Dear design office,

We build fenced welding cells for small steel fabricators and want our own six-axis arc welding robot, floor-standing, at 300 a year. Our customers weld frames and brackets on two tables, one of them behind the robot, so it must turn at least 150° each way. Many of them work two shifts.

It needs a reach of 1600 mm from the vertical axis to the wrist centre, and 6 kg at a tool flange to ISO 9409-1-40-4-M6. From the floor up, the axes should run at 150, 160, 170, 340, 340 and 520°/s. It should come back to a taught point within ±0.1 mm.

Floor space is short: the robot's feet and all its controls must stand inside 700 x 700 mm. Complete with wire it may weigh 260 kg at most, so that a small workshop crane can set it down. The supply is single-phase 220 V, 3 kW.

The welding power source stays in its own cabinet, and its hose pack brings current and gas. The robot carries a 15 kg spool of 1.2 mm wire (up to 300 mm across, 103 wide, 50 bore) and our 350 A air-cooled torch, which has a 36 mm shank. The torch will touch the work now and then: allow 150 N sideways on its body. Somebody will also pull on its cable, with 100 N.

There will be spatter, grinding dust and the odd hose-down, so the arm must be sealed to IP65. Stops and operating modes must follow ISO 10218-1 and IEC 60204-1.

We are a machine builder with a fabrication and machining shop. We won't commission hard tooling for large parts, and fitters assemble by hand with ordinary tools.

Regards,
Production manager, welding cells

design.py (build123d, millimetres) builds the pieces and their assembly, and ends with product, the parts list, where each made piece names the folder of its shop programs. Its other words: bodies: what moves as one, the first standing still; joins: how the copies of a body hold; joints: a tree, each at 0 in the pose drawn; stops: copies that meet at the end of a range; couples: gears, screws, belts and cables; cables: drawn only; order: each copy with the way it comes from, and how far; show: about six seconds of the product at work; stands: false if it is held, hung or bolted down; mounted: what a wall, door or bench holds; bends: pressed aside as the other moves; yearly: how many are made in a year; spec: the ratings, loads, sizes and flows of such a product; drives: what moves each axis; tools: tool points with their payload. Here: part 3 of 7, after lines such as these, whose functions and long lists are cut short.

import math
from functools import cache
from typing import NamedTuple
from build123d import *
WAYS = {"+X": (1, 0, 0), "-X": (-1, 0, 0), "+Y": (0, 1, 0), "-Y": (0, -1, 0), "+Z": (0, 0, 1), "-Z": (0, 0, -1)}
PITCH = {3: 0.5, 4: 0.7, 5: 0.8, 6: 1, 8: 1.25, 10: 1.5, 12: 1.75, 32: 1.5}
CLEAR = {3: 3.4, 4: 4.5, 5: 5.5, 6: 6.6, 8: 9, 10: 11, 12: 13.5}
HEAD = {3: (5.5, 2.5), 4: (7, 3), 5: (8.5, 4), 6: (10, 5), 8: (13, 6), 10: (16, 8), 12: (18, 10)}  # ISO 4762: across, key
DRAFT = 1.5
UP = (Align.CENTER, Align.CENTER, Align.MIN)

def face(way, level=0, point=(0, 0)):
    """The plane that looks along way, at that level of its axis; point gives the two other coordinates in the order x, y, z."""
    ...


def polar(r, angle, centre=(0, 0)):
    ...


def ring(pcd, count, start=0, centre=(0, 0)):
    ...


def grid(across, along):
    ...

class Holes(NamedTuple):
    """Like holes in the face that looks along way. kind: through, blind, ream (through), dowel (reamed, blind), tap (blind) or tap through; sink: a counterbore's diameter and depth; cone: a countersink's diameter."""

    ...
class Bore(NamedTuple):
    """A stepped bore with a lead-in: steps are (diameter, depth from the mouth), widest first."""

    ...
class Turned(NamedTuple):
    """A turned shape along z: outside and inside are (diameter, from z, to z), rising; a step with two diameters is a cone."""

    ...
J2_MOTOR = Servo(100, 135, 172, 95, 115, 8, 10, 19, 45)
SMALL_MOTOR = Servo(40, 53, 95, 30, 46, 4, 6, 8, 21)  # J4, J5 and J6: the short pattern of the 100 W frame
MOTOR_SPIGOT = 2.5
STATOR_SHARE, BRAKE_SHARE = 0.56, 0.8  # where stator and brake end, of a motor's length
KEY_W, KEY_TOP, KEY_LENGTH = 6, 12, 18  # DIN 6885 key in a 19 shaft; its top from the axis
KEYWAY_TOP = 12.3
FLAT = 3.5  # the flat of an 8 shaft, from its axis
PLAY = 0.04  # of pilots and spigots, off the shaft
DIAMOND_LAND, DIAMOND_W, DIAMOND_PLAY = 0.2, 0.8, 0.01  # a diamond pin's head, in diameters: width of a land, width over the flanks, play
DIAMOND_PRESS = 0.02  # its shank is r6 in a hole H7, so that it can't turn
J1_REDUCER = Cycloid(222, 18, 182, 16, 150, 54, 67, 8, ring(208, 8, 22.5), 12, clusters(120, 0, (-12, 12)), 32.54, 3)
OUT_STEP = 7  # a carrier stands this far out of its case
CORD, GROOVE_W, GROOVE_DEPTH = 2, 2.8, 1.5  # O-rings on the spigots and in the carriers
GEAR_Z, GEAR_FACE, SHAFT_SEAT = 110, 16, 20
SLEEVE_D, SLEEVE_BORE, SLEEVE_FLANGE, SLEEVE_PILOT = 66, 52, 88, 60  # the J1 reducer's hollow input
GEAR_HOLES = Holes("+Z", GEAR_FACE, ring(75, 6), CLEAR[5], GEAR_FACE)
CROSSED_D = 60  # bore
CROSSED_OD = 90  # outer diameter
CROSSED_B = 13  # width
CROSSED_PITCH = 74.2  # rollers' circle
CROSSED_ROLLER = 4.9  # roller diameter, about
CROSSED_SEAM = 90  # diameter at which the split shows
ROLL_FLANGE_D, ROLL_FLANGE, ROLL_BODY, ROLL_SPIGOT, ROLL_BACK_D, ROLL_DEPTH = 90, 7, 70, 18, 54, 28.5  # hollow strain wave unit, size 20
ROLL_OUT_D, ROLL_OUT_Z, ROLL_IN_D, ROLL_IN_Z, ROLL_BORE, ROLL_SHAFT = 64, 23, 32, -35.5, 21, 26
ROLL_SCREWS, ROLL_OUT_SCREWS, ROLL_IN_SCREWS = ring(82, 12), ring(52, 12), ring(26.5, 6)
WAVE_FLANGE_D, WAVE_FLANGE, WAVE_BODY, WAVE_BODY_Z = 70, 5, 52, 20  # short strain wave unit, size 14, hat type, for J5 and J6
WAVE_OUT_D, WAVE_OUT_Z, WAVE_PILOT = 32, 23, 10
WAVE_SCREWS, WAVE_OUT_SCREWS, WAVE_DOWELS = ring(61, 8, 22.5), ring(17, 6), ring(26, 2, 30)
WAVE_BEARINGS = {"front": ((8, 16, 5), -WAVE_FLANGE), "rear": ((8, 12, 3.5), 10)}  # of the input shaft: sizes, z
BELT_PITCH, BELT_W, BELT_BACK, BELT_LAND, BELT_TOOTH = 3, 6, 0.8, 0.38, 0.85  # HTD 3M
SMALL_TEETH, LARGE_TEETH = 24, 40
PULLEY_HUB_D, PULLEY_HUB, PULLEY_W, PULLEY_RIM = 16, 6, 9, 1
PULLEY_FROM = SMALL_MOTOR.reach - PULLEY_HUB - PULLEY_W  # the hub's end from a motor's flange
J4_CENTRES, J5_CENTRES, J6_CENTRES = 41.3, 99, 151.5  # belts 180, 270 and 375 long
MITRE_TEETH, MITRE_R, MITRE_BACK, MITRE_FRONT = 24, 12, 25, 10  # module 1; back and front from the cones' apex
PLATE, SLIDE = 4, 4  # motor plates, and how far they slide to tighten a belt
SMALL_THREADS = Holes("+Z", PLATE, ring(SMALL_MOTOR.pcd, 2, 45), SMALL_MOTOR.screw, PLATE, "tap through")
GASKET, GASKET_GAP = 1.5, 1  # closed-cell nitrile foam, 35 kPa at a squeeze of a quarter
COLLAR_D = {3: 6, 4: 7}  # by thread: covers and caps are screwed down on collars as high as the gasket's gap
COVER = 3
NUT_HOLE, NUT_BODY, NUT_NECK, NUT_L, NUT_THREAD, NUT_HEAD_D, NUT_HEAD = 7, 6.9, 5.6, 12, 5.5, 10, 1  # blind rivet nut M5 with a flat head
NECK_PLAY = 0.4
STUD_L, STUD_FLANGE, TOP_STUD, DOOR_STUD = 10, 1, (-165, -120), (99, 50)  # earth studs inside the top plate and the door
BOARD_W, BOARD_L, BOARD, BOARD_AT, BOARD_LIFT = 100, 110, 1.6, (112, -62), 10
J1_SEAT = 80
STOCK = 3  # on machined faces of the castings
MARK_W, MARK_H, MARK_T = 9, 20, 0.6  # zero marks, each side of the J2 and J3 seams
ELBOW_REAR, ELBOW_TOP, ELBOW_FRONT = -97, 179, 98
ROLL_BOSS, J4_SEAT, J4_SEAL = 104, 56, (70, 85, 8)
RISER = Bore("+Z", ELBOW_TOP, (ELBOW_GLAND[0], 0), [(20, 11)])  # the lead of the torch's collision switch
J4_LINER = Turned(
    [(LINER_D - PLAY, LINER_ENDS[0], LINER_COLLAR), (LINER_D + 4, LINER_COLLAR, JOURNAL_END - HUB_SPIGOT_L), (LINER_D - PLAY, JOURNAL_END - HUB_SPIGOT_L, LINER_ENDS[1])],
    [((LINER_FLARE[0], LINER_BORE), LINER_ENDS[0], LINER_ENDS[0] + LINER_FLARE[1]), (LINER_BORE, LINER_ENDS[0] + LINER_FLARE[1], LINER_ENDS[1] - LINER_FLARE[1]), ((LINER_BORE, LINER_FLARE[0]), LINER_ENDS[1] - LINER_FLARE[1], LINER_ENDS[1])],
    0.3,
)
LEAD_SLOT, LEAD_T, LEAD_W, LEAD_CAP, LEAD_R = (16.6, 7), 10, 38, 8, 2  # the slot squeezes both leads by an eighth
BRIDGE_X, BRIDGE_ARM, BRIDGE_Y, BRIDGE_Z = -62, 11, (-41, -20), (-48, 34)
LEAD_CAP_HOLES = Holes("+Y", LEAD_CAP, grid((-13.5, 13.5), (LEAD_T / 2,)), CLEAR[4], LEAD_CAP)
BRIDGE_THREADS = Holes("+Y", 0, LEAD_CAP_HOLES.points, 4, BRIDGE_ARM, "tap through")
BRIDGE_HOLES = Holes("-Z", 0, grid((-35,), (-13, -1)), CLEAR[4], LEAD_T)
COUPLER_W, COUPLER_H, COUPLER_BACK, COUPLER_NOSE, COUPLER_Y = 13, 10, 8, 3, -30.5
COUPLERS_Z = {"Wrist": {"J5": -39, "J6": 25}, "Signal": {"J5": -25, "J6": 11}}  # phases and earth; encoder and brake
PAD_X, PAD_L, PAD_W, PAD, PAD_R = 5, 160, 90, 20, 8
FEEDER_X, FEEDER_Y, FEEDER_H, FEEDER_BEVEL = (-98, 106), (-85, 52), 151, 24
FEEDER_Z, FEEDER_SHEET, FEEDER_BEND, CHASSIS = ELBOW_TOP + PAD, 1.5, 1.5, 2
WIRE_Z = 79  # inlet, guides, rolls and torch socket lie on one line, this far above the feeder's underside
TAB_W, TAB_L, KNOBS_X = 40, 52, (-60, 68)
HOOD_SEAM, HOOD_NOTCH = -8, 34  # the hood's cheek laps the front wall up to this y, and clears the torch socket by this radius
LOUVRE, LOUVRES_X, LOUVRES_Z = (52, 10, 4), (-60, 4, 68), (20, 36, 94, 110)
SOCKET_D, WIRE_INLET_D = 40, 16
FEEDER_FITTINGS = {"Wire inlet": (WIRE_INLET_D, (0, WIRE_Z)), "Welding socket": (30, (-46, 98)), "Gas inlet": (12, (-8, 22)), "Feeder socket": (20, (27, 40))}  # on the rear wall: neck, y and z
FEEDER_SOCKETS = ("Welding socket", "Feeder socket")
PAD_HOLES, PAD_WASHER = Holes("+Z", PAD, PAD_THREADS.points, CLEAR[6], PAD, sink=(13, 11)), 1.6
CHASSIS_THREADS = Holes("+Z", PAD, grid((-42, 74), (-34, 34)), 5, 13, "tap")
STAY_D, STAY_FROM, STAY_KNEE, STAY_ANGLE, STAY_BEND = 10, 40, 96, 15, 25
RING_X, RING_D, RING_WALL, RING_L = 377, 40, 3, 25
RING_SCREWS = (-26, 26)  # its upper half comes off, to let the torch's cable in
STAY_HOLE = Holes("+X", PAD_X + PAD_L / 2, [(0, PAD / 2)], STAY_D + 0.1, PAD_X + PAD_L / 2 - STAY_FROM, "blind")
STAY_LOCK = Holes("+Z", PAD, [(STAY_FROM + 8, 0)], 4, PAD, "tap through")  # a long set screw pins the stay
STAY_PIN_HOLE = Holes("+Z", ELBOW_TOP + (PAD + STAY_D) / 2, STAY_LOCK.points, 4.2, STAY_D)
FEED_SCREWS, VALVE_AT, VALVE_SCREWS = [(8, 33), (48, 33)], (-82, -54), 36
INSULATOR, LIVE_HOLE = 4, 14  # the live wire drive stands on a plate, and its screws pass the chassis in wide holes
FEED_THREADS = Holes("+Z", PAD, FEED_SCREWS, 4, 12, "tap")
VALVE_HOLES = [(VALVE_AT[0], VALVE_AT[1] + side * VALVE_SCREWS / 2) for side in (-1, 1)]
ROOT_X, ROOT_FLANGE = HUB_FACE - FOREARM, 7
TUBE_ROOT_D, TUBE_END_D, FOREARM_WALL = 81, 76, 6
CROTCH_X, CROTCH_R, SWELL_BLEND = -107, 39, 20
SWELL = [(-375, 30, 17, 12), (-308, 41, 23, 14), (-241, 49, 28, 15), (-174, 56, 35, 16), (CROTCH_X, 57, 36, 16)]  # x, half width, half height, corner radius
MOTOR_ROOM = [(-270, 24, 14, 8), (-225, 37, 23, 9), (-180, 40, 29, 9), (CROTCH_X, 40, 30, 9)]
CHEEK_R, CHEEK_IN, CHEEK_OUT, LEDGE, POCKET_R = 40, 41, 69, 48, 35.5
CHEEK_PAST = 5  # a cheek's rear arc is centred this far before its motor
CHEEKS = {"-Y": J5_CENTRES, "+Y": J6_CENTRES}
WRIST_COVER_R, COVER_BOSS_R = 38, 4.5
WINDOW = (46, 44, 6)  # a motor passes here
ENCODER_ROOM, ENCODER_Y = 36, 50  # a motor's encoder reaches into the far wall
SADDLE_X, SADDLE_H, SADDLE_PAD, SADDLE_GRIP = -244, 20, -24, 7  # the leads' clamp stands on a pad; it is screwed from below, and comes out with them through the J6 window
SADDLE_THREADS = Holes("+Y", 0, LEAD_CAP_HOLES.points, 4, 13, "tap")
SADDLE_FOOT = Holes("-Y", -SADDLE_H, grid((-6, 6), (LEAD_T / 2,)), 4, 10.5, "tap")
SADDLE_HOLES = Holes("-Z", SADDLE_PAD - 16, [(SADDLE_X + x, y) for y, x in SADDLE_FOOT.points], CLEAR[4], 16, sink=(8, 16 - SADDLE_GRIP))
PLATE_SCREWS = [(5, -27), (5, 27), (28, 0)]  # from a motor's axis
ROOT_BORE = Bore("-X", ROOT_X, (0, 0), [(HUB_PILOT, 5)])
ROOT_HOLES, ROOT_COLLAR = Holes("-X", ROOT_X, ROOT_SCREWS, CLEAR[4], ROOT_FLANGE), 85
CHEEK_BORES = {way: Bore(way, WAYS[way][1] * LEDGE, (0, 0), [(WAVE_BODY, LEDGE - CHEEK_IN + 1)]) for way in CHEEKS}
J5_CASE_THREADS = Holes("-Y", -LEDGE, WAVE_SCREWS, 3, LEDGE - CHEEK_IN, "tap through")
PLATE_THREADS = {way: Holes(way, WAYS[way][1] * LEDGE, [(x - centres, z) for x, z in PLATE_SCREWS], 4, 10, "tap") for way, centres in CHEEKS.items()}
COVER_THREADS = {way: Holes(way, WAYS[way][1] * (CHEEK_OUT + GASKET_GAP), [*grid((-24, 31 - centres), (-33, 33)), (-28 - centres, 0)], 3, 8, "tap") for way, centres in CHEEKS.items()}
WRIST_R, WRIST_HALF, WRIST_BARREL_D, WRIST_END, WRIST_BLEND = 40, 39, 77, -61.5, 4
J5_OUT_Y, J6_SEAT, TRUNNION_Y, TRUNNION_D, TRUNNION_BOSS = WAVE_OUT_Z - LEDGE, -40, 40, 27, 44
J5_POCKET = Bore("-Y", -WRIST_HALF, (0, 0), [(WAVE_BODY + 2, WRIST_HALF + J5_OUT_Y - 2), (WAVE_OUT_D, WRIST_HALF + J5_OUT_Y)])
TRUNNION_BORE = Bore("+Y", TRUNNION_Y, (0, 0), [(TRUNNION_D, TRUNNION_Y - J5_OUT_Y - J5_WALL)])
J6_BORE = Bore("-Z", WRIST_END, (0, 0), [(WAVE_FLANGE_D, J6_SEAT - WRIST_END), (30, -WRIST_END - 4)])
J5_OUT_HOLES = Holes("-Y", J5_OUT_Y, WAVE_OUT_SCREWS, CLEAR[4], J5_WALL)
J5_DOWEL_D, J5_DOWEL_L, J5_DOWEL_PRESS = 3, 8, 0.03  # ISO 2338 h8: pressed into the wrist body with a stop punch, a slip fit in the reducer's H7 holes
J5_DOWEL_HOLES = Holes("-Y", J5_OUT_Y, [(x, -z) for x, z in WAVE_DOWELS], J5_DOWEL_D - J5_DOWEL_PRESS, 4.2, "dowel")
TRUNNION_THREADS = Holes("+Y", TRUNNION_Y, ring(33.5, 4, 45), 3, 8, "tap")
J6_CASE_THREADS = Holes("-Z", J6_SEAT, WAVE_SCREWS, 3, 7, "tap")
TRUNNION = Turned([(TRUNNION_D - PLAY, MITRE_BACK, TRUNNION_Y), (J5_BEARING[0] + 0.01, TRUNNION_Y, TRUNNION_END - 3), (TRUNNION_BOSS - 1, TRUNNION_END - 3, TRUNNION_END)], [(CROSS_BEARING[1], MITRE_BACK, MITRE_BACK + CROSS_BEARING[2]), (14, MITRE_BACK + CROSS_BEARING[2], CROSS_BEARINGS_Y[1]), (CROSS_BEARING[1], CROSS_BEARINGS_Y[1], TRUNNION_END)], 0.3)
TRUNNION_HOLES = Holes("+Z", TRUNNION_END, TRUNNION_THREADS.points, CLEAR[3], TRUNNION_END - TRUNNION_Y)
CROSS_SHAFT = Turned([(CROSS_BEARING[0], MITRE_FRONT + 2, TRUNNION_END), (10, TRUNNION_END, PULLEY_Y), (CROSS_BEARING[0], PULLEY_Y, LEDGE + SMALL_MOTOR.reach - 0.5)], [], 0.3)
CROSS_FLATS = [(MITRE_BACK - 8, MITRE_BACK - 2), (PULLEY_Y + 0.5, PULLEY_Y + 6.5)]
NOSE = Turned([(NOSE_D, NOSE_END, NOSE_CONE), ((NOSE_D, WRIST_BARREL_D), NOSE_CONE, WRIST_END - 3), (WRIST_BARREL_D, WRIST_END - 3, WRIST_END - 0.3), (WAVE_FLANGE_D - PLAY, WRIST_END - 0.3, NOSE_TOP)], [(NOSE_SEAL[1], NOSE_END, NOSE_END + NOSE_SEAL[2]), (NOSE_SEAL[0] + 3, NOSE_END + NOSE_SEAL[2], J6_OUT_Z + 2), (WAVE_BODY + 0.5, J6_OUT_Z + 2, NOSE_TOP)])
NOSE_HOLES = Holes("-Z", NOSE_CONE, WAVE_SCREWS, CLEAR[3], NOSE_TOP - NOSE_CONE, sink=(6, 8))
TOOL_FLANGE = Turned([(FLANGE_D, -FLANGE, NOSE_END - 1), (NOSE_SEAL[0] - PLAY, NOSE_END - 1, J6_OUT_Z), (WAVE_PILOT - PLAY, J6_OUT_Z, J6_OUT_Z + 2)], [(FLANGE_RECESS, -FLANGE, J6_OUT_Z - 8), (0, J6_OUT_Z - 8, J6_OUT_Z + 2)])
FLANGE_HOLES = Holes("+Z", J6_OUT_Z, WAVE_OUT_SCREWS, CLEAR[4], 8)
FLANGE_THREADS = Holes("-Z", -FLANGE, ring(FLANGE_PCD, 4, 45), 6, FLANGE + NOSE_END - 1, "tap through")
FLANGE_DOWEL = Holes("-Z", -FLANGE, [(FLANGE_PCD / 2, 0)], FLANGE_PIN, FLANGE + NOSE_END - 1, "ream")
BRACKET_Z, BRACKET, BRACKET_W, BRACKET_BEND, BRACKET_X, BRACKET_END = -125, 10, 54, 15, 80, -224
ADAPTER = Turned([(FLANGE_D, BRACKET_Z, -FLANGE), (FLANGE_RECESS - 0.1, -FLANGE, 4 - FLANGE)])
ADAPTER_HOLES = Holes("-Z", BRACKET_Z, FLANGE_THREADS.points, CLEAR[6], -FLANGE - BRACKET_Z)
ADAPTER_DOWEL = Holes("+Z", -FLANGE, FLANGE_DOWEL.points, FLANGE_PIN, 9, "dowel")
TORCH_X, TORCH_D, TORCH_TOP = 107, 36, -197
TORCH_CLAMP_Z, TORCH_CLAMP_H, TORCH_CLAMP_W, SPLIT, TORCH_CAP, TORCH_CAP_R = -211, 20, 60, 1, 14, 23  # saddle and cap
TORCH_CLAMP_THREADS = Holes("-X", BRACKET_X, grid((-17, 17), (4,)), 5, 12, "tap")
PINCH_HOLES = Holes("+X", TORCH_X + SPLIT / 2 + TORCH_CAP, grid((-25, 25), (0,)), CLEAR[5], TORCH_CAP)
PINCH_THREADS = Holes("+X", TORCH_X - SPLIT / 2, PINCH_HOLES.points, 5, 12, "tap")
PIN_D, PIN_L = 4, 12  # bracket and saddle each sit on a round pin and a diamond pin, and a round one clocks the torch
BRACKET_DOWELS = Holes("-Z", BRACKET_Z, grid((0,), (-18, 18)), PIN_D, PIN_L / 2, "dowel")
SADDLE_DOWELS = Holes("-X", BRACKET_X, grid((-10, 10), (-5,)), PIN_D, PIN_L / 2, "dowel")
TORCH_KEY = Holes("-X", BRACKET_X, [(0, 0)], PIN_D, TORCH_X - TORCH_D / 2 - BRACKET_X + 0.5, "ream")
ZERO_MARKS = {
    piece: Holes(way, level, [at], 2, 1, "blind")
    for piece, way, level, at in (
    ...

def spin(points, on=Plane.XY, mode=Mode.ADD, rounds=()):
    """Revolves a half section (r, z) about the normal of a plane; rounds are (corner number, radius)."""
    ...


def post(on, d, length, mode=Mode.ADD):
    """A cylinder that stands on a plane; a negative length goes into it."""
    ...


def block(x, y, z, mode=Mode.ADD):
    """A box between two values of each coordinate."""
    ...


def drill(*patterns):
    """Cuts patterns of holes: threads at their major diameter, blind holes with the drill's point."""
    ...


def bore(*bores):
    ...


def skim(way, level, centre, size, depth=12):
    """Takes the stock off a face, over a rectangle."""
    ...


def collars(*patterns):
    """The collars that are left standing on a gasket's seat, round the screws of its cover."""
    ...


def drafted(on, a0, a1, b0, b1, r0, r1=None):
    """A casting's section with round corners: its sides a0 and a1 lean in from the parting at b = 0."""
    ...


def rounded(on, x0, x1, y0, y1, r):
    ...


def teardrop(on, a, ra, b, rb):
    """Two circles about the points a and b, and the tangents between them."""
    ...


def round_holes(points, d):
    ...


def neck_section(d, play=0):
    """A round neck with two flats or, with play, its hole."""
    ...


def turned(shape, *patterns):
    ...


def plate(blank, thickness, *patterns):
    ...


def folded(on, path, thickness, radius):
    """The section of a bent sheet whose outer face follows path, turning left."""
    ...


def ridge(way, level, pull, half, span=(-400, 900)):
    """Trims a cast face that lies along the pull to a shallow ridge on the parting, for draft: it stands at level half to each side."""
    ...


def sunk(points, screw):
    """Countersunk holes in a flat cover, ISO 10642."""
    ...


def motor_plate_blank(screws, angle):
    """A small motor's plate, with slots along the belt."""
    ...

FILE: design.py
def make_j4_liner():
    return turned(J4_LINER)


def lead_jaw(low, high):
    """One half of a clamp for the wrist motors' leads, which lie on y = 0."""
    with BuildSketch() as blank:
        add(rounded(Plane.XY, -LEAD_W / 2, LEAD_W / 2, low, high, LEAD_R))
        SlotOverall(*LEAD_SLOT, mode=Mode.SUBTRACT)
    return blank.sketch


@cache
def make_lead_cap():
    return plate(lead_jaw(0, LEAD_CAP), LEAD_T, LEAD_CAP_HOLES)


def lead_bridge_blank():
    with BuildSketch() as blank:
        add(rounded(Plane.XY, *BRIDGE_Y, *BRIDGE_Z, LEAD_R))
        add(rounded(Plane.XY, COUPLER_Y, LEAD_W / 2, -BRIDGE_ARM, 0, LEAD_R))
        fillet(blank.vertices().sort_by_distance((BRIDGE_Y[1], -BRIDGE_ARM))[0], 6)
        SlotOverall(*LEAD_SLOT, mode=Mode.SUBTRACT)
        with Locations(*[(COUPLER_Y, z) for levels in COUPLERS_Z.values() for z in levels.values()]):
            Rectangle(COUPLER_W, COUPLER_H, mode=Mode.SUBTRACT)
    return blank.sketch


def make_lead_bridge():
    return plate(lead_bridge_blank(), LEAD_T, BRIDGE_HOLES, BRIDGE_THREADS)


# ---------------------------------------------------------------- wire feeder


def feeder_pad_outline():
    return rounded(Plane.XY, PAD_X - PAD_L / 2, PAD_X + PAD_L / 2, -PAD_W / 2, PAD_W / 2, PAD_R)


PAD_RISER = Bore("+Z", PAD, RISER.centre, [(RISER.steps[0][0], PAD)])


def make_feeder_pad():
    with BuildPart() as pad:
        extrude(feeder_pad_outline(), PAD)
        bore(PAD_RISER)
        drill(PAD_HOLES, CHASSIS_THREADS, FEED_THREADS, STAY_HOLE, STAY_LOCK)
    return pad.part


def feeder_gable(inset):
    """The feeder's end view (y, z), set in from the hood's outside; it runs counter-clockwise from the far foot."""
    (y0, y1), top, bevel = FEEDER_Y, FEEDER_H - inset, FEEDER_BEVEL - 0.6 * inset
    return [(y1 - inset, 0), (y1 - inset, top - bevel), (y1 - inset - bevel, top), (y0 + inset + bevel, top), (y0 + inset, top - bevel), (y0 + inset, 0)]


CHASSIS_INSET = FEEDER_SHEET + 0.5
CHASSIS_TOP = FEEDER_H - FEEDER_SHEET - NUT_HEAD
GABLE_TOP = CHASSIS_TOP - 2 * CHASSIS - 1
KNOB_NUTS = Holes("+Z", CHASSIS_TOP, [(x, 0) for x in KNOBS_X], NUT_HOLE, CHASSIS)
CHASSIS_HOLES = [(RISER.steps[0][0] + 8, RISER.centre), *[(CLEAR[5], p) for p in CHASSIS_THREADS.points], *[(LIVE_HOLE, p) for p in FEED_SCREWS], *[(CLEAR[4], p) for p in VALVE_HOLES]]
GABLE_HOLES = [(d + NECK_PLAY, at) for name, (d, at) in FEEDER_FITTINGS.items() if name not in FEEDER_SOCKETS]  # in the rear wall
GABLE_SOCKETS = [[FEEDER_FITTINGS[name] for name in FEEDER_SOCKETS], [(SOCKET_D, (0, WIRE_Z))]]  # rear, front


def chassis_outline():
    """The end walls seen along x, with the tabs that carry the hood."""
    far, far_eave, _, _, near_eave, near = feeder_gable(CHASSIS_INSET)
    rise = GABLE_TOP - far_eave[1]
    return [far, far_eave, (far[0] - rise, GABLE_TOP), (TAB_W / 2, GABLE_TOP), (TAB_W / 2, FEEDER_H), (-TAB_W / 2, FEEDER_H), (-TAB_W / 2, GABLE_TOP), (near[0] + rise, GABLE_TOP), near_eave, near]


def make_feeder_chassis():
    x0, x1 = FEEDER_X
    with BuildPart() as chassis:
        extrude(folded(Plane.XZ, [(x0 + TAB_L, CHASSIS_TOP), (x0, CHASSIS_TOP), (x0, 0), (x1, 0), (x1, CHASSIS_TOP), (x1 - TAB_L, CHASSIS_TOP)], CHASSIS, CHASSIS), 100, both=True)
        with BuildSketch(Plane.YZ):
            Polygon(*chassis_outline(), align=None)
        extrude(amount=120, both=True, mode=Mode.INTERSECT)
        for d, at in CHASSIS_HOLES:
            post(face("+Z", 0, at), d, CHASSIS, Mode.SUBTRACT)
        for d, at in GABLE_HOLES:
            post(face("+X", x0, at), d, CHASSIS, Mode.SUBTRACT)
        for holes, way, x in zip(GABLE_SOCKETS, ("+X", "-X"), FEEDER_X):
            for d, at in holes:
                extrude(face(way, x, at) * neck_section(d, NECK_PLAY), CHASSIS, dir=WAYS[way], mode=Mode.SUBTRACT)
        drill(KNOB_NUTS)
    return chassis.part


def feed_insulator_blank():
    with BuildSketch() as blank:
        add(rounded(Plane.XY, -8, 64, 4, 48, 4))
        round_holes(FEED_SCREWS, CLEAR[4])
    return blank.sketch


def make_feed_insulator():
    return plate(feed_insulator_blank(), INSULATOR)


def louvre(lower):
    """A louvre's hood as a solid, open toward -y; lower gives its underside."""
    length, width, height = LOUVRE
    with BuildPart() as hood:
        with BuildSketch(Plane.YZ.offset(-length / 2)):
            Polygon((-width / 2, -3 - lower), (width / 2, -3 - lower), (width / 2, -lower), (-width / 2, height - lower), align=None)
        extrude(amount=length)
        with BuildSketch(Plane.XZ):
            Polygon((-length / 2, -3 - lower), (length / 2, -3 - lower), (length / 2, -lower), (length / 2 - height, height - lower), (height - length / 2, height - lower), (-length / 2, -lower), align=None)
        extrude(amount=width, both=True, mode=Mode.INTERSECT)
    return hood.part


def make_feeder_hood():
    side = [face("-Y", FEEDER_Y[0], at) for at in grid(LOUVRES_X, LOUVRES_Z)]
    with BuildPart() as hood:
        extrude(folded(Plane.YZ.offset(FEEDER_X[0]), feeder_gable(0), FEEDER_SHEET, FEEDER_BEND), FEEDER_X[1] - FEEDER_X[0], dir=(1, 0, 0))
        outer, inner = louvre(0), louvre(FEEDER_SHEET)
        with Locations(*side):
            add(outer)
            add(inner, mode=Mode.SUBTRACT)
        drill(Holes("+Z", FEEDER_H, KNOB_NUTS.points, CLEAR[5], FEEDER_SHEET))
    return hood.part


def hood_cheek_blank():
    """The near half of the feeder's end view (y, z); it is open below the socket, so that the hood lifts off."""
    *_, top, eave, foot = feeder_gable(0)
    with BuildSketch() as blank:
        Polygon((HOOD_SEAM, 0), (HOOD_SEAM, FEEDER_H), top, eave, foot, align=None)
        fillet([blank.vertices().sort_by_distance(corner)[0] for corner in (top, eave)], FEEDER_BEND + FEEDER_SHEET)
        SlotCenterToCenter(2 * WIRE_Z, 2 * HOOD_NOTCH, rotation=90, mode=Mode.SUBTRACT)
    return blank.sketch


def make_hood_cheek():
    return plate(hood_cheek_blank(), FEEDER_SHEET)


def stay_path():
    """Corners (x, z) of the stay's centre line, from the pad to the underside of the ring."""
    low, high = ELBOW_TOP + PAD / 2, FEEDER_Z + WIRE_Z - (RING_D + STAY_D) / 2
    return [(STAY_FROM, low), (STAY_KNEE, low), (STAY_KNEE + (high - low) / math.tan(math.radians(STAY_ANGLE)), high), (RING_X + RING_L / 2, high)]


def make_stay():
    with BuildPart() as stay:
        with BuildLine(Plane.XZ) as path:
            FilletPolyline(*stay_path(), radius=STAY_BEND)
        with BuildSketch(face("+X", STAY_FROM, (0, stay_path()[0][1]))):
            Circle(STAY_D / 2)
        sweep(path=path.wire())
        drill(STAY_PIN_HOLE)
    return stay.part


RING_HOLES = Holes("-Y", -RING_WALL, grid(RING_SCREWS, (RING_L / 2,)), CLEAR[4], RING_WALL)


@cache
def make_stay_ring():
    """One half of a bought pipe clamp; it lies on the -y side of its axis."""
    with BuildSketch() as strap:
        Circle(RING_D / 2)
        Rectangle(2 * RING_SCREWS[1] + 10, 2 * RING_WALL)
        Circle(RING_D / 2 - RING_WALL, mode=Mode.SUBTRACT)
        split(bisect_by=Plane.XZ)
    return plate(strap.sketch, RING_L, RING_HOLES)


# ---------------------------------------------------------------- forearm and wrist


def cheek_outline(way, r, on=Plane.XY):
    """A cheek seen along y: round about J5, and round behind its motor."""
    length = CHEEKS[way] - CHEEK_PAST
    with BuildSketch(on) as outline:
        with Locations((-length / 2, 0)):
            SlotCenterToCenter(length, 2 * r)
    return outline.sketch


def cheek_pocket(way):
    """The belt's pocket in a cheek, less the bosses of the cover screws."""
    with BuildSketch() as pocket:
        add(cheek_outline(way, POCKET_R))
        round_holes(COVER_THREADS[way].points, 2 * COVER_BOSS_R)
        offset(amount=-3.5)
        offset(amount=3.5)
    return pocket.sketch


@cache
def forearm_skin():
    """Tube, swelling and fork as cast; they part on z = 0."""
    lean = CHEEK_R * math.tan(math.radians(DRAFT))
    with BuildPart() as skin:
        flange = ROOT_X + ROOT_FLANGE + STOCK
        spin([(0, ROOT_X - STOCK - 2), (ROLL_BOSS / 2, ROOT_X - STOCK), (ROLL_BOSS / 2, flange - 1), (TUBE_ROOT_D / 2, flange), (TUBE_END_D / 2, CROTCH_X), (0, CROTCH_X)], face("+X"))
        loft([drafted(Plane.YZ.offset(x), -half, half, -high, high, r) for x, half, high, r in SWELL])
        fillet([edge for edge in skin.edges(Select.NEW) if edge.center().X < CROTCH_X - 1], SWELL_BLEND)
        with Locations(face("+Y", 0, (CROTCH_X, 0))):
            Cylinder(CROTCH_R, 2 * CHEEK_IN + 8)
        for way in CHEEKS:
            side = WAYS[way][1]
            with BuildPart(mode=Mode.PRIVATE) as cheek:
                extrude(cheek_outline(way, CHEEK_R, face(way, side * (CHEEK_IN - 2))), CHEEK_OUT - CHEEK_IN + 8)
                y0, y1 = sorted((side * CHEEK_IN, side * (CHEEK_OUT + STOCK + lean)))
                extrude(drafted(Plane.YZ.offset(-200), y0, y1, -CHEEK_R - 6, CHEEK_R + 6, 1), 250, mode=Mode.INTERSECT)
            add(cheek.part)
    return skin.part

@cache
def forearm_core():
    with BuildPart() as core:
        spin([(0, ROOT_X - 10), (TUBE_ROOT_D / 2 - FOREARM_WALL - 1, ROOT_X - 10), (TUBE_END_D / 2 - FOREARM_WALL, CROTCH_X), (0, CROTCH_X)], face("+X"))
        loft([rounded(Plane.YZ.offset(x), -half, half, -high, high, r) for x, half, high, r in MOTOR_ROOM], ruled=True)
        with Locations(face("+Y", 0, (CROTCH_X, 0))):
            Cylinder(CROTCH_R - 5, 2 * MOTOR_ROOM[-1][1] - 1)
        for way, centres in CHEEKS.items():
            with BuildSketch(face(way, WAYS[way][1] * (CHEEK_IN - 8), (-centres, 0))):
                RectangleRounded(*WINDOW)
            extrude(amount=CHEEK_OUT - CHEEK_IN + 18)
        post(face("-Y", 0, (-J6_CENTRES, 0)), ENCODER_ROOM, ENCODER_Y)
        post(face("+Y", 0, (-J5_CENTRES, 0)), ENCODER_ROOM, LEDGE + STOCK + 1)  # opens into the J6 belt's pocket
        block((SADDLE_X - 3, SADDLE_X + LEAD_T + 3), (-CHEEK_R, CHEEK_R), (-CHEEK_R, SADDLE_PAD), Mode.SUBTRACT)
    return core.part


def make_forearm():
    with BuildPart() as forearm:
        add(forearm_skin())
        add(forearm_core(), mode=Mode.SUBTRACT)
        post(face("-X", ROOT_X), ROLL_BOSS + 2, 10, Mode.SUBTRACT)
        spin([(ROOT_COLLAR / 2, 0), (ROLL_BOSS, 0), (ROLL_BOSS, 5), (ROOT_COLLAR / 2, 5)], face("+X", ROOT_X + ROOT_FLANGE), Mode.SUBTRACT)  # seat of the screw heads
        for way in CHEEKS:
            side = WAYS[way][1]
            skim(way, side * CHEEK_OUT, (-70, 0), (240, 90))
            extrude(face(way, side * LEDGE) * cheek_pocket(way), CHEEK_OUT - LEDGE, dir=WAYS[way], mode=Mode.SUBTRACT)
        collars(*COVER_THREADS.values())
        bore(ROOT_BORE, *CHEEK_BORES.values())
        drill(ROOT_HOLES, J5_CASE_THREADS, *PLATE_THREADS.values(), *COVER_THREADS.values(), SADDLE_HOLES, ZERO_MARKS["Forearm"])
    return forearm.part


def make_lead_saddle():
    return plate(lead_jaw(-SADDLE_H, 0), LEAD_T, SADDLE_THREADS, SADDLE_FOOT)


WRIST_COVER_HOLES = {way: sunk(COVER_THREADS[way].points, 3) for way in CHEEKS}


def make_j5_cover():
    return plate(cheek_outline("-Y", WRIST_COVER_R), COVER, WRIST_COVER_HOLES["-Y"])


def make_j6_cover():
    return plate(cheek_outline("+Y", WRIST_COVER_R), COVER, WRIST_COVER_HOLES["+Y"])


def wrist_gasket_blank(way):
    with BuildSketch() as blank:
        add(cheek_outline(way, WRIST_COVER_R))
        add(cheek_pocket(way), mode=Mode.SUBTRACT)
        round_holes(COVER_THREADS[way].points, COLLAR_D[3])
    return blank.sketch


def make_j5_gasket():
    return plate(wrist_gasket_blank("-Y"), GASKET)


def make_j6_gasket():
    return plate(wrist_gasket_blank("+Y"), GASKET)


def wrist_plate_blank():
    return motor_plate_blank(PLATE_SCREWS, 0)


@cache
def make_wrist_plate():
    return plate(wrist_plate_blank(), PLATE, SMALL_THREADS)


@cache
def wrist_skin():
    """Hub and barrel as cast; they part on x = 0."""
    with BuildPart() as skin:
        post(face("+Y", -TRUNNION_Y - 6), 2 * WRIST_R, 2 * TRUNNION_Y + 12)
        post(Plane.XY, WRIST_BARREL_D, WRIST_END - 6)
        fillet(skin.edges(Select.NEW), WRIST_BLEND)
        for way, level in (("-Y", -TRUNNION_Y - 2), ("+Y", TRUNNION_Y + 2), ("-Z", WRIST_END - 2)):
            ridge(way, level, "X", WRIST_R)
    return skin.part


def make_wrist_body():
    with BuildPart() as body:
        add(wrist_skin())
        post(face("-Y", -WRIST_HALF), 2 * (WRIST_R + WRIST_BLEND), 10, Mode.SUBTRACT)
        spin([(0, TRUNNION_Y), (TRUNNION_BOSS / 2, TRUNNION_Y), (TRUNNION_BOSS / 2, WRIST_HALF), (WRIST_R + WRIST_BLEND, WRIST_HALF), (WRIST_R + WRIST_BLEND, 50), (0, 50)], face("+Y"), Mode.SUBTRACT)
        post(face("-Z", WRIST_END), 2 * WRIST_R, 10, Mode.SUBTRACT)
        bore(J5_POCKET, TRUNNION_BORE, J6_BORE)
        drill(J5_OUT_HOLES, J5_DOWEL_HOLES, TRUNNION_THREADS, J6_CASE_THREADS, ZERO_MARKS["Wrist body"])
    return body.part


def make_trunnion():
    return turned(TRUNNION, TRUNNION_HOLES)


def make_cross_shaft():
    with BuildPart() as shaft:
        spin(CROSS_SHAFT.outline())
        for span in CROSS_FLATS:
            block((FLAT, 6), (-5, 5), span, Mode.SUBTRACT)
    return shaft.part


def make_nose():
    return turned(NOSE, NOSE_HOLES, ZERO_MARKS["Nose"])


def make_tool_flange():
    return turned(TOOL_FLANGE, FLANGE_HOLES, FLANGE_THREADS, FLANGE_DOWEL, ZERO_MARKS["Tool flange"])


# ---------------------------------------------------------------- torch mount


def make_torch_adapter():
    return turned(ADAPTER, ADAPTER_HOLES, ADAPTER_DOWEL, BRACKET_DOWELS)


BRACKET_PATH = [(BRACKET_X, BRACKET_END), (BRACKET_X, BRACKET_Z), (-BRACKET_W / 2, BRACKET_Z)]
BRACKET_CORNER = 12
BRACKET_HOLES = [
    Holes("+Z", BRACKET_Z, FLANGE_THREADS.points, CLEAR[6], BRACKET),
    Holes("+Z", BRACKET_Z, BRACKET_DOWELS.points, PIN_D, BRACKET, "ream"),
    Holes("+X", BRACKET_X, [(y, TORCH_CLAMP_Z + z) for y, z in TORCH_CLAMP_THREADS.points], CLEAR[5], BRACKET),
    Holes("+X", BRACKET_X, [(y, TORCH_CLAMP_Z + z) for y, z in SADDLE_DOWELS.points], PIN_D, BRACKET, "ream"),
]


def make_torch_bracket():
    with BuildPart() as bracket:
        extrude(folded(Plane.XZ, BRACKET_PATH, BRACKET, BRACKET_BEND), BRACKET_W / 2, both=True)
        fillet(bracket.edges().filter_by(Axis.Z).group_by(Axis.X)[0], BRACKET_CORNER)
        drill(*BRACKET_HOLES)
    return bracket.part


def torch_clamp_outline():
    with BuildSketch() as outline:
        with Locations((BRACKET_X, 0)):
            Rectangle(PINCH_THREADS.level - BRACKET_X, TORCH_CLAMP_W, align=(Align.MIN, Align.CENTER))
        chamfer(outline.vertices().group_by(Axis.X)[0], (TORCH_CLAMP_W - BRACKET_W) / 2)
        round_holes([(TORCH_X, 0)], TORCH_D)
    return outline.sketch


def make_torch_clamp():
    with BuildPart() as saddle:
        extrude(torch_clamp_outline(), TORCH_CLAMP_H / 2, both=True)
        drill(TORCH_CLAMP_THREADS, PINCH_THREADS, SADDLE_DOWELS, TORCH_KEY)
    return saddle.part


def torch_cap_outline():
    with BuildSketch() as outline:
        with Locations((TORCH_X, 0)):
            Circle(TORCH_CAP_R)
            Rectangle(SPLIT + 2 * TORCH_CAP, TORCH_CLAMP_W)
        fillet([v for v in outline.vertices() if v.X > TORCH_X + 1 and 1 < abs(v.Y) < TORCH_CAP_R], 5.5)
        round_holes([(TORCH_X, 0)], TORCH_D)
        split(bisect_by=Plane.YZ.offset(TORCH_X + SPLIT / 2))
    return outline.sketch


def make_torch_cap():
    with BuildPart() as cap:
        extrude(torch_cap_outline(), TORCH_CLAMP_H / 2, both=True)
        drill(PINCH_HOLES)
    return cap.part


# ---------------------------------------------------------------- bought: fasteners, bearings and seals


def hexagon(on, across, length, mode=Mode.ADD):
    with BuildSketch(on) as outline:
        RegularPolygon(across / 2, 6, major_radius=False)
    extrude(outline.sketch, length, mode=mode)


def tapped(d, start, end, male=False, pitch=None):
    return {"male": male, "d": d, "pitch": pitch or PITCH.get(d, 1.5), "from": start, "to": end}


@cache
def make_cap_screw(m, length):
    across, key = HEAD[m]
    with BuildPart() as screw:
        spin([(0, -length), (0.4 * m, -length), (m / 2, 0.1 * m - length), (m / 2, 0), (across / 2, 0), (across / 2, 0.9 * m), (0.45 * across, m), (0, m)])
        hexagon(Plane.XY.offset(m), key, -0.55 * m, Mode.SUBTRACT)
    return screw.part


@cache
def make_sunk_screw(m, length):
    with BuildPart() as screw:
        spin([(0, -length), (0.4 * m, -length), (m / 2, 0.1 * m - length), (m / 2, -0.62 * m), (1.12 * m, 0), (0, 0)])
        hexagon(Plane.XY, 2 * m / 3, -0.44 * m, Mode.SUBTRACT)
    return screw.part


@cache
def make_set_screw(m, length):
    with BuildPart() as screw:
        spin([(0, -length), (0.38 * m, -length), (m / 2, 0.12 * m - length), (m / 2, 0), (0, 0)])
        hexagon(Plane.XY, m / 2, -0.4 * length, Mode.SUBTRACT)
    return screw.part


@cache
def make_sleeve(d, hole, length):
    return turned(Turned([(d, 0, length)], [(hole, 0, length)] if hole else [], 0.3))


@cache
def make_diamond_pin(d, length, head):
    """The shank lies below z = 0. The head's two lands look along x, and are set square to the line from the round pin."""
    land, flank = DIAMOND_LAND * d / 2, DIAMOND_W * d / 2
    with BuildPart() as pin:
        spin(Turned([(d + DIAMOND_PRESS, head - length, 0), (d - DIAMOND_PLAY * d, 0, head)], [], 0.3).outline())
        with BuildSketch():
            Circle(d)
            Polygon((d / 2, land), (0, flank), (-d / 2, land), (-d / 2, -land), (0, -flank), (d / 2, -land), align=None, mode=Mode.SUBTRACT)
        extrude(amount=head, mode=Mode.SUBTRACT)
    return pin.part


@cache
def make_nut(d, across, height):
    with BuildPart() as nut:
        hexagon(Plane.XY, across, height)
        post(Plane.XY, d, height, Mode.SUBTRACT)
    return nut.part


@cache
def make_standoff():
    with BuildPart() as standoff:
        hexagon(Plane.XY, 5.5, BOARD_LIFT)
        post(Plane.XY, 3, -5)
        post(Plane.XY.offset(BOARD_LIFT), 3, -6, Mode.SUBTRACT)
    return standoff.part


@cache
def make_rivet_nut():
    """As it is sold; setting folds its neck to a collar behind the sheet."""
    return turned(Turned([(NUT_BODY, -NUT_L, 0), (NUT_HEAD_D, 0, NUT_HEAD)], [(5, -NUT_L, NUT_THREAD - NUT_L), (NUT_NECK, NUT_THREAD - NUT_L, NUT_HEAD)], 0))


@cache
def make_weld_stud():
    return turned(Turned([(7.5, 0, STUD_FLANGE), (6, STUD_FLANGE, STUD_L)], [], 0.3))


@cache
def make_thumb_screw():
    return turned(Turned([(5, -15, 0), (30, 0, 8)], [], 0.8))


@cache
def make_eye_bolt():
    with BuildPart() as bolt:
        spin([(0, -17), (5, -17), (5, 0), (12.5, 0), (12.5, 3), (8, 8), (0, 8)])
        with Locations(face("-Y", 0, (0, 23))):
            Torus(17.3, 4.7)
    return bolt.part


@cache
def make_bearing_ring(size, outer):
    hole, d, width = size
    section = (d - hole) / 3
    return make_sleeve(d, hole + section + 0.6, width) if outer else make_sleeve(hole + section, hole, width)


@cache
def make_shaft_seal(size):
    r, outside, width = size[0] / 2, size[1] / 2, size[2]
    with BuildPart() as seal:
        spin([(r + 0.6, 0), (outside, 0), (outside, width), (outside - 1.5, width), (outside - 1.5, 1.5), (r + 2, 1.5), (r + 2, width - 1), (r + 0.6, width - 1), (r - 0.2, width - 2.5), (r + 0.6, 2)])
    return seal.part


@cache
def make_o_ring(bore_d):
    with BuildPart() as o_ring:
        Torus((bore_d + CORD) / 2, CORD / 2)
    return o_ring.part


@cache
def make_zero_mark():
    with BuildPart() as mark:
        Box(MARK_W, MARK_H, MARK_T, align=UP)
        block((-MARK_W, MARK_W), (-0.3, 0.3), (MARK_T / 2, MARK_T), Mode.SUBTRACT)
    return mark.part


def make_crossed_outer_ring():
    p, h, c = CROSSED_PITCH / 2, CROSSED_ROLLER * 0.707, CROSSED_B / 2
    with BuildPart() as ring:
        with BuildSketch(Plane.XZ):
            with BuildLine():  # the V is the rollers' track
                Polyline((p + 0.25, 0), (CROSSED_OD / 2, 0), (CROSSED_OD / 2, CROSSED_B), (p + 0.25, CROSSED_B), (p + 0.25, c + h), (p + 0.25 + h, c), (p + 0.25, c - h), close=True)
            make_face()
        revolve(axis=Axis.Z)
        chamfer(ring.edges().filter_by(GeomType.CIRCLE).group_by(SortBy.RADIUS)[-1], CROSSED_B * 0.05)
        with BuildSketch(Plane.XZ):  # the seam, if this is the split ring
            with Locations((CROSSED_SEAM / 2, c)):
                Rectangle(0.8, CROSSED_B * 0.04)
        revolve(axis=Axis.Z, mode=Mode.SUBTRACT)
    return ring.part


def make_crossed_inner_ring():
    p, h, c = CROSSED_PITCH / 2, CROSSED_ROLLER * 0.707, CROSSED_B / 2
    with BuildPart() as ring:
        with BuildSketch(Plane.XZ):
            with BuildLine():  # the row of crossed rollers is drawn as one ridge on this ring
                Polyline((CROSSED_D / 2, 0), (p - 0.25, 0), (p - 0.25, c - h), (p, c - h), (p + h, c), (p, c + h), (p - 0.25, c + h), (p - 0.25, CROSSED_B), (CROSSED_D / 2, CROSSED_B), close=True)
            make_face()
        revolve(axis=Axis.Z)
        chamfer(ring.edges().filter_by(GeomType.CIRCLE).group_by(SortBy.RADIUS)[0], CROSSED_B * 0.05)
        with BuildSketch(Plane.XZ):  # the seam, if this is the split ring
            with Locations((CROSSED_SEAM / 2, c)):
                Rectangle(0.8, CROSSED_B * 0.04)
        revolve(axis=Axis.Z, mode=Mode.SUBTRACT)
    return ring.part


# ---------------------------------------------------------------- bought: servo motors
# A motor's flange lies on z = 0, its shaft points up, and its plug looks along +y.


def motor_section(motor, level):
    """A motor's body, with its corners cut away for the flange screws."""
    notch = motor.pcd / math.sqrt(8) - HEAD[motor.screw][0] / 2 - 0.7
    with BuildSketch(Plane.XY.offset(level)) as section:
        Rectangle(motor.frame, 2 * notch)
        Rectangle(2 * notch, motor.frame)
    return section.sketch


@cache
def make_motor_stator(motor):
    end = -STATOR_SHARE * motor.length
    with BuildPart() as stator:
        with BuildSketch():
            Rectangle(motor.frame, motor.frame)
            Circle(motor.corner / 2, mode=Mode.INTERSECT)
            round_holes(ring(motor.pcd, 4, 45), CLEAR[motor.screw])
        extrude(amount=-motor.flange)
        post(Plane.XY, motor.pilot - PLAY, MOTOR_SPIGOT)
        extrude(motor_section(motor, end), -end - motor.flange)
        spin([(0, MOTOR_SPIGOT), (0.58 * motor.shaft + 0.2, MOTOR_SPIGOT), (0.58 * motor.shaft + 0.2, -motor.flange - 4), (motor.frame / 4 + 0.5, -motor.flange - 4), (motor.frame / 4 + 0.5, end), (0, end)], mode=Mode.SUBTRACT)
    return stator.part


@cache
def make_motor_rotor(motor):
    stack = (2 - STATOR_SHARE * motor.length, -motor.flange - 4.5)
    shoulder = PULLEY_FROM if motor is SMALL_MOTOR else motor.reach - SHAFT_SEAT
    with BuildPart() as rotor:
        spin(Turned([(0.7 * motor.shaft, -0.9 * motor.length, stack[0]), (motor.frame / 2, *stack), (1.16 * motor.shaft, stack[1], shoulder), (motor.shaft, shoulder, motor.reach)], [], 0.3).outline())
        if motor is SMALL_MOTOR:
            block((FLAT, 5), (-4, 4), (shoulder + 0.5, motor.reach), Mode.SUBTRACT)
        else:
            block((0, KEY_TOP), (0.02 - KEY_W / 2, KEY_W / 2 - 0.02), (shoulder + 1, shoulder + 1 + KEY_LENGTH))
            post(Plane.XY.offset(motor.reach), 5, -13, Mode.SUBTRACT)
    return rotor.part


@cache
def make_motor_brake(motor):
    start, length = -BRAKE_SHARE * motor.length, (BRAKE_SHARE - STATOR_SHARE) * motor.length
    with BuildPart() as brake:
        extrude(motor_section(motor, start), length)
        post(Plane.XY.offset(start), 0.7 * motor.shaft + 0.4, length, Mode.SUBTRACT)
    return brake.part


def plug_point(motor):
    return 0, motor.frame / 2, -(0.86 if motor is SMALL_MOTOR else 0.9) * motor.length


@cache
def make_motor_encoder(motor):
    start = -BRAKE_SHARE * motor.length
    with BuildPart() as encoder:
        spin(Turned([(0.7 * motor.frame, -motor.length, start)], [(0, -motor.length, -0.9 * motor.length - 1), (0.7 * motor.shaft + 0.4, -0.9 * motor.length - 1, start)], 1.5).outline())
        _, top, z = plug_point(motor)
        post(face("-Y", top, (0, z)), (0.11 if motor is SMALL_MOTOR else 0.14) * motor.length, 0.2 * motor.frame)  # one plug or lead for power, brake and encoder; keys and pins are left out
    return encoder.part


# ---------------------------------------------------------------- bought: reducers, belts and gears

RACE_W, RACE_H = 8, 5  # main bearings of the cycloidal reducers
OUT_THREAD = 18


def disc_span(reducer):
    return 13 - reducer.spigot, reducer.out_z - OUT_THREAD - 4


def carrier_posts(reducer, start):
    return ring((reducer.out_d + reducer.bore) / 2, 3, start)


def make_cycloid_case(r):
    nose, body = r.out_z - OUT_STEP, r.body - PLAY
    groove = (-r.spigot / 2 - GROOVE_W / 2, -r.spigot / 2 + GROOVE_W / 2)
    outside = [(body, -r.spigot, groove[0]), (r.body - 2 * GROOVE_DEPTH, *groove), (body, groove[1], 0), (r.flange_d, 0, r.flange), (body, r.flange, nose)]
    return turned(Turned(outside, [(r.out_d + 2 * RACE_H, -r.spigot, nose - 3), (r.out_d + 2 * r.gap, nose - 3, nose)], 0.3), Holes("+Z", r.flange, r.screws, CLEAR[r.screw], r.flange))


def make_cycloid_bearing(r):
    return make_sleeve(r.out_d + 2 * RACE_H, r.out_d + 0.2, RACE_W)


def carrier_threads(r):
    return Holes("+Z", r.out_z, r.out_screws, r.out_screw, OUT_THREAD, "tap through")


def face_ring(r):
    """Radius of the O-ring that seals a carrier's face round its bore."""
    return math.ceil(r.bore / 2) + 4


def make_cycloid_carrier(r):
    low, high = disc_span(r)
    with BuildPart() as carrier:
        spin(Turned([(r.out_d - PLAY, 1 - r.spigot, low)], [(r.bore, 1 - r.spigot, low)]).outline())
        spin(Turned([(r.out_d - PLAY, high, r.out_z)], [(r.bore + 5.2, high, high + 4), (r.bore, high + 4, r.out_z)]).outline())
        for start, share in ((0, 0.2), (60, 0.12)):  # posts and crankshafts
            for at in carrier_posts(r, start):
                post(face("+Z", low, at), share * r.out_d, high - low)
        spin([(face_ring(r) + side * GROOVE_W / 2, z) for side, z in ((-1, r.out_z), (-1, r.out_z - GROOVE_DEPTH), (1, r.out_z - GROOVE_DEPTH), (1, r.out_z))], mode=Mode.SUBTRACT)
        drill(carrier_threads(r))
    return carrier.part


def make_cycloid_disc(r):
    """Its lobes and the pins that they roll on are left out."""
    low, high = disc_span(r)
    with BuildSketch() as disc:
        Circle(r.out_d / 2 + RACE_H - 0.5)
        Circle(r.bore / 2, mode=Mode.SUBTRACT)
        round_holes(carrier_posts(r, 0), 0.2 * r.out_d + 3)
        round_holes(carrier_posts(r, 60), 0.12 * r.out_d)
    return plate(disc.sketch, (high - low) / 2 - 0.5)


SLEEVE_TOP = J1_SEAT - GEAR_Z
SLEEVE_THREADS = Holes("-Z", SLEEVE_TOP, GEAR_HOLES.points, 5, 11, "tap through")


def make_j1_input():
    high = disc_span(J1_REDUCER)[1]
    return turned(Turned([(SLEEVE_PILOT - PLAY, SLEEVE_TOP - 6, SLEEVE_TOP), (SLEEVE_FLANGE, SLEEVE_TOP, SLEEVE_TOP + 12), (SLEEVE_D, SLEEVE_TOP + 12, high + 0.1), (J1_REDUCER.bore + 5, high + 0.1, high + 3.9)], [(SLEEVE_BORE, SLEEVE_TOP - 6, high + 3.9)]), SLEEVE_THREADS)


INPUT_STEM = 20


@cache
def make_input_gear():
    """The sun gear that comes with a cycloidal reducer; z = 0 is the end of the motor's shaft."""
    with BuildPart() as gear:
        spin(Turned([(30, -SHAFT_SEAT, 6), (16, 6, INPUT_STEM)], [(J2_MOTOR.shaft + 0.02, -SHAFT_SEAT, 0), (CLEAR[5], 0, INPUT_STEM)]).outline())
        block((0, KEYWAY_TOP), (-KEY_W / 2, KEY_W / 2), (-SHAFT_SEAT, 0), Mode.SUBTRACT)
    return gear.part


ROLL_OUT_THREADS = Holes("+Z", ROLL_OUT_Z, ROLL_OUT_SCREWS, 4, 8, "tap through")
ROLL_IN_THREADS = Holes("-Z", ROLL_IN_Z, ROLL_IN_SCREWS, 3, 5, "tap through")
WAVE_OUT_THREADS = Holes("+Z", WAVE_OUT_Z, WAVE_OUT_SCREWS, 4, 7.5, "tap through")
WAVE_DOWEL_HOLES = Holes("+Z", WAVE_OUT_Z, WAVE_DOWELS, J5_DOWEL_D, 4, "dowel")


def make_j4_reducer_case():
    outside = [(ROLL_BACK_D, -ROLL_DEPTH, -ROLL_SPIGOT), (ROLL_BODY - PLAY, -ROLL_SPIGOT, 0), (ROLL_FLANGE_D - 0.1, 0, ROLL_FLANGE), (ROLL_BODY + 4, ROLL_FLANGE, ROLL_OUT_Z - 3)]
    inside = [(ROLL_SHAFT + 0.6, -ROLL_DEPTH, -16), (54, -16, 2), (ROLL_OUT_D + 0.6, 2, ROLL_OUT_Z - 3)]
    return turned(Turned(outside, inside), Holes("+Z", ROLL_FLANGE, ROLL_SCREWS, CLEAR[3], ROLL_FLANGE))


def make_j4_reducer_output():
    """The flexspline's cup, on the inner ring of the crossed roller bearing."""
    return turned(Turned([(53, -15, 2.3), (ROLL_OUT_D - PLAY, 2.3, ROLL_OUT_Z)], [(51, -15, 2.3), (ROLL_SHAFT + 0.6, 2.3, ROLL_OUT_Z)], 0.3), ROLL_OUT_THREADS)


def make_j4_reducer_input():
    outside = [(ROLL_IN_D, ROLL_IN_Z, -ROLL_DEPTH - 0.4), (ROLL_SHAFT, -ROLL_DEPTH - 0.4, -14), (50.4, -14, -6), (ROLL_SHAFT, -6, ROLL_OUT_Z + 1)]
    return turned(Turned(outside, [(ROLL_BORE, ROLL_IN_Z, ROLL_OUT_Z + 1)], 0.3), ROLL_IN_THREADS)


@cache
def make_wave_case():
    outside = [(WAVE_FLANGE_D - PLAY, -WAVE_FLANGE, 0), (WAVE_BODY - PLAY, 0, WAVE_BODY_Z)]
    inside = [(WAVE_BEARINGS["front"][0][1], -WAVE_FLANGE, 0), (13, 0, 0.5), (39, 0.5, WAVE_BODY_Z - 2), (WAVE_OUT_D + 0.6, WAVE_BODY_Z - 2, WAVE_BODY_Z)]
    return turned(Turned(outside, inside, 0.3), Holes("+Z", 0, WAVE_SCREWS, CLEAR[3], WAVE_FLANGE))


def make_wave_output(*dowels):
    (_, seat, width), z = WAVE_BEARINGS["rear"]
    outside = [(38.4, 1, WAVE_BODY_Z - 2.3), (WAVE_OUT_D - PLAY, WAVE_BODY_Z - 2.3, WAVE_OUT_Z)]
    inside = [(36.4, 1, z), (seat, z, z + width), (0, z + width, WAVE_OUT_Z - 3), (WAVE_PILOT, WAVE_OUT_Z - 3, WAVE_OUT_Z)]
    return turned(Turned(outside, inside, 0.3), WAVE_OUT_THREADS, *dowels)


@cache
def make_wave_bearing(which):
    (hole, d, width), _ = WAVE_BEARINGS[which]
    return make_sleeve(d, hole + 0.1, width)


def make_wave_input(reach, shoulder=0):
    """The wave generator, on a shaft with a flat; a gear stops on its shoulder."""
    (_, _, width), z = WAVE_BEARINGS["rear"]
    shank = [(8, -reach, -shoulder), (11, -shoulder, -WAVE_FLANGE - 0.3), (8, -WAVE_FLANGE - 0.3, 0.6)] if shoulder else [(8, -reach, 0.6)]
    with BuildPart() as generator:
        spin(Turned([*shank, (12, 0.6, 1), (35.8, 1, 8), (8, 8, z + width - 0.3)], [], 0.3).outline())
        block((FLAT, 5), (-4, 4), (-reach, -shoulder - 1 if shoulder else 14.5 - reach), Mode.SUBTRACT)
    return generator.part


def pitch_radius(teeth):
    return teeth * BELT_PITCH / (2 * math.pi)


def pulley_rim(teeth, start, flanged=True):
    tip = pitch_radius(teeth) - BELT_LAND
    with BuildSketch(Plane.XY.offset(start)) as toothed:
        Circle(tip)
        round_holes(ring(2 * tip - 0.6, teeth), 2 * BELT_TOOTH + 0.2)
    extrude(toothed.sketch, PULLEY_W)
    for z in (start, start + PULLEY_W - PULLEY_RIM) * flanged:
        post(Plane.XY.offset(z), 2 * round(tip + 2), PULLEY_RIM)


@cache
def make_small_pulley():
    with BuildPart() as pulley:
        post(Plane.XY, PULLEY_HUB_D, PULLEY_HUB)
        pulley_rim(SMALL_TEETH, PULLEY_HUB)
        post(Plane.XY, SMALL_MOTOR.shaft, PULLEY_HUB + PULLEY_W, Mode.SUBTRACT)
        post(face("+X", 0, (0, PULLEY_HUB / 2)), 3, PULLEY_HUB_D, Mode.SUBTRACT)
    return pulley.part


def make_large_pulley():
    with BuildPart() as pulley:
        pulley_rim(LARGE_TEETH, 0, flanged=False)  # the belt slides onto it
        post(Plane.XY, ROLL_IN_D + 0.02, 2, Mode.SUBTRACT)
        post(Plane.XY, ROLL_BORE, PULLEY_W, Mode.SUBTRACT)
        drill(Holes("+Z", PULLEY_W, ROLL_IN_SCREWS, CLEAR[3], PULLEY_W))
    return pulley.part


def make_belt(teeth_1, teeth_2, centres):
    """A toothed belt round a pulley at the origin and one along +x; its teeth are drawn on the free runs only."""
    r1, r2 = pitch_radius(teeth_1), pitch_radius(teeth_2)
    turn = math.degrees(math.acos((r1 - r2) / centres))
    with BuildSketch() as loop:
        add(teardrop(Plane.XY, (0, 0), r1 + BELT_BACK, (centres, 0), r2 + BELT_BACK))
        add(teardrop(Plane.XY, (0, 0), r1 - BELT_LAND, (centres, 0), r2 - BELT_LAND), mode=Mode.SUBTRACT)
        for side in (-1, 1):
            a, b = Vector(polar(r1 - BELT_LAND, side * turn)), Vector(polar(r2 - BELT_LAND, side * turn, (centres, 0)))
            with Locations(*[a + (b - a).normalized() * s for s in range(3 * BELT_PITCH, int(centres) - 2 * BELT_PITCH, BELT_PITCH)]):
                Circle(BELT_TOOTH)
    with BuildPart() as belt:
        extrude(loop.sketch, BELT_W / 2, both=True)
    return belt.part


MITRE_SCREW_Z = MITRE_BACK - 5


@cache
def make_mitre_gear():
    """Straight teeth that run to the apex at the origin; a tooth lies on +x."""
    flank = [(0.86, 5.1), (1, 3.3), (1.13, 1.2), (1.18, 0.3)]  # radius as a share of the pitch radius, half the tooth's angle
    sections = []
    for z in (7, MITRE_BACK + 1):
        with BuildSketch(Plane.XY.offset(z)) as star:
            Polygon(*[polar(share * z, 360 * k / MITRE_TEETH + side * half) for k in range(MITRE_TEETH) for side in (-1, 1) for share, half in flank[::-side]], align=None)
        sections.append(star.sketch)
    with BuildPart() as gear:
        spin([(4, 9.2), (7.7, 9.2), (8.9, 8), (MITRE_R + 0.7, MITRE_R - 0.7), (10.5, 13.5), (9, 13.5), (9, MITRE_BACK - 1), (5, MITRE_BACK - 1), (5, MITRE_BACK), (4, MITRE_BACK)])
        loft(sections, ruled=True, mode=Mode.INTERSECT)
        post(face("+X", 0, (0, MITRE_SCREW_Z)), 3, 10, Mode.SUBTRACT)
    return gear.part
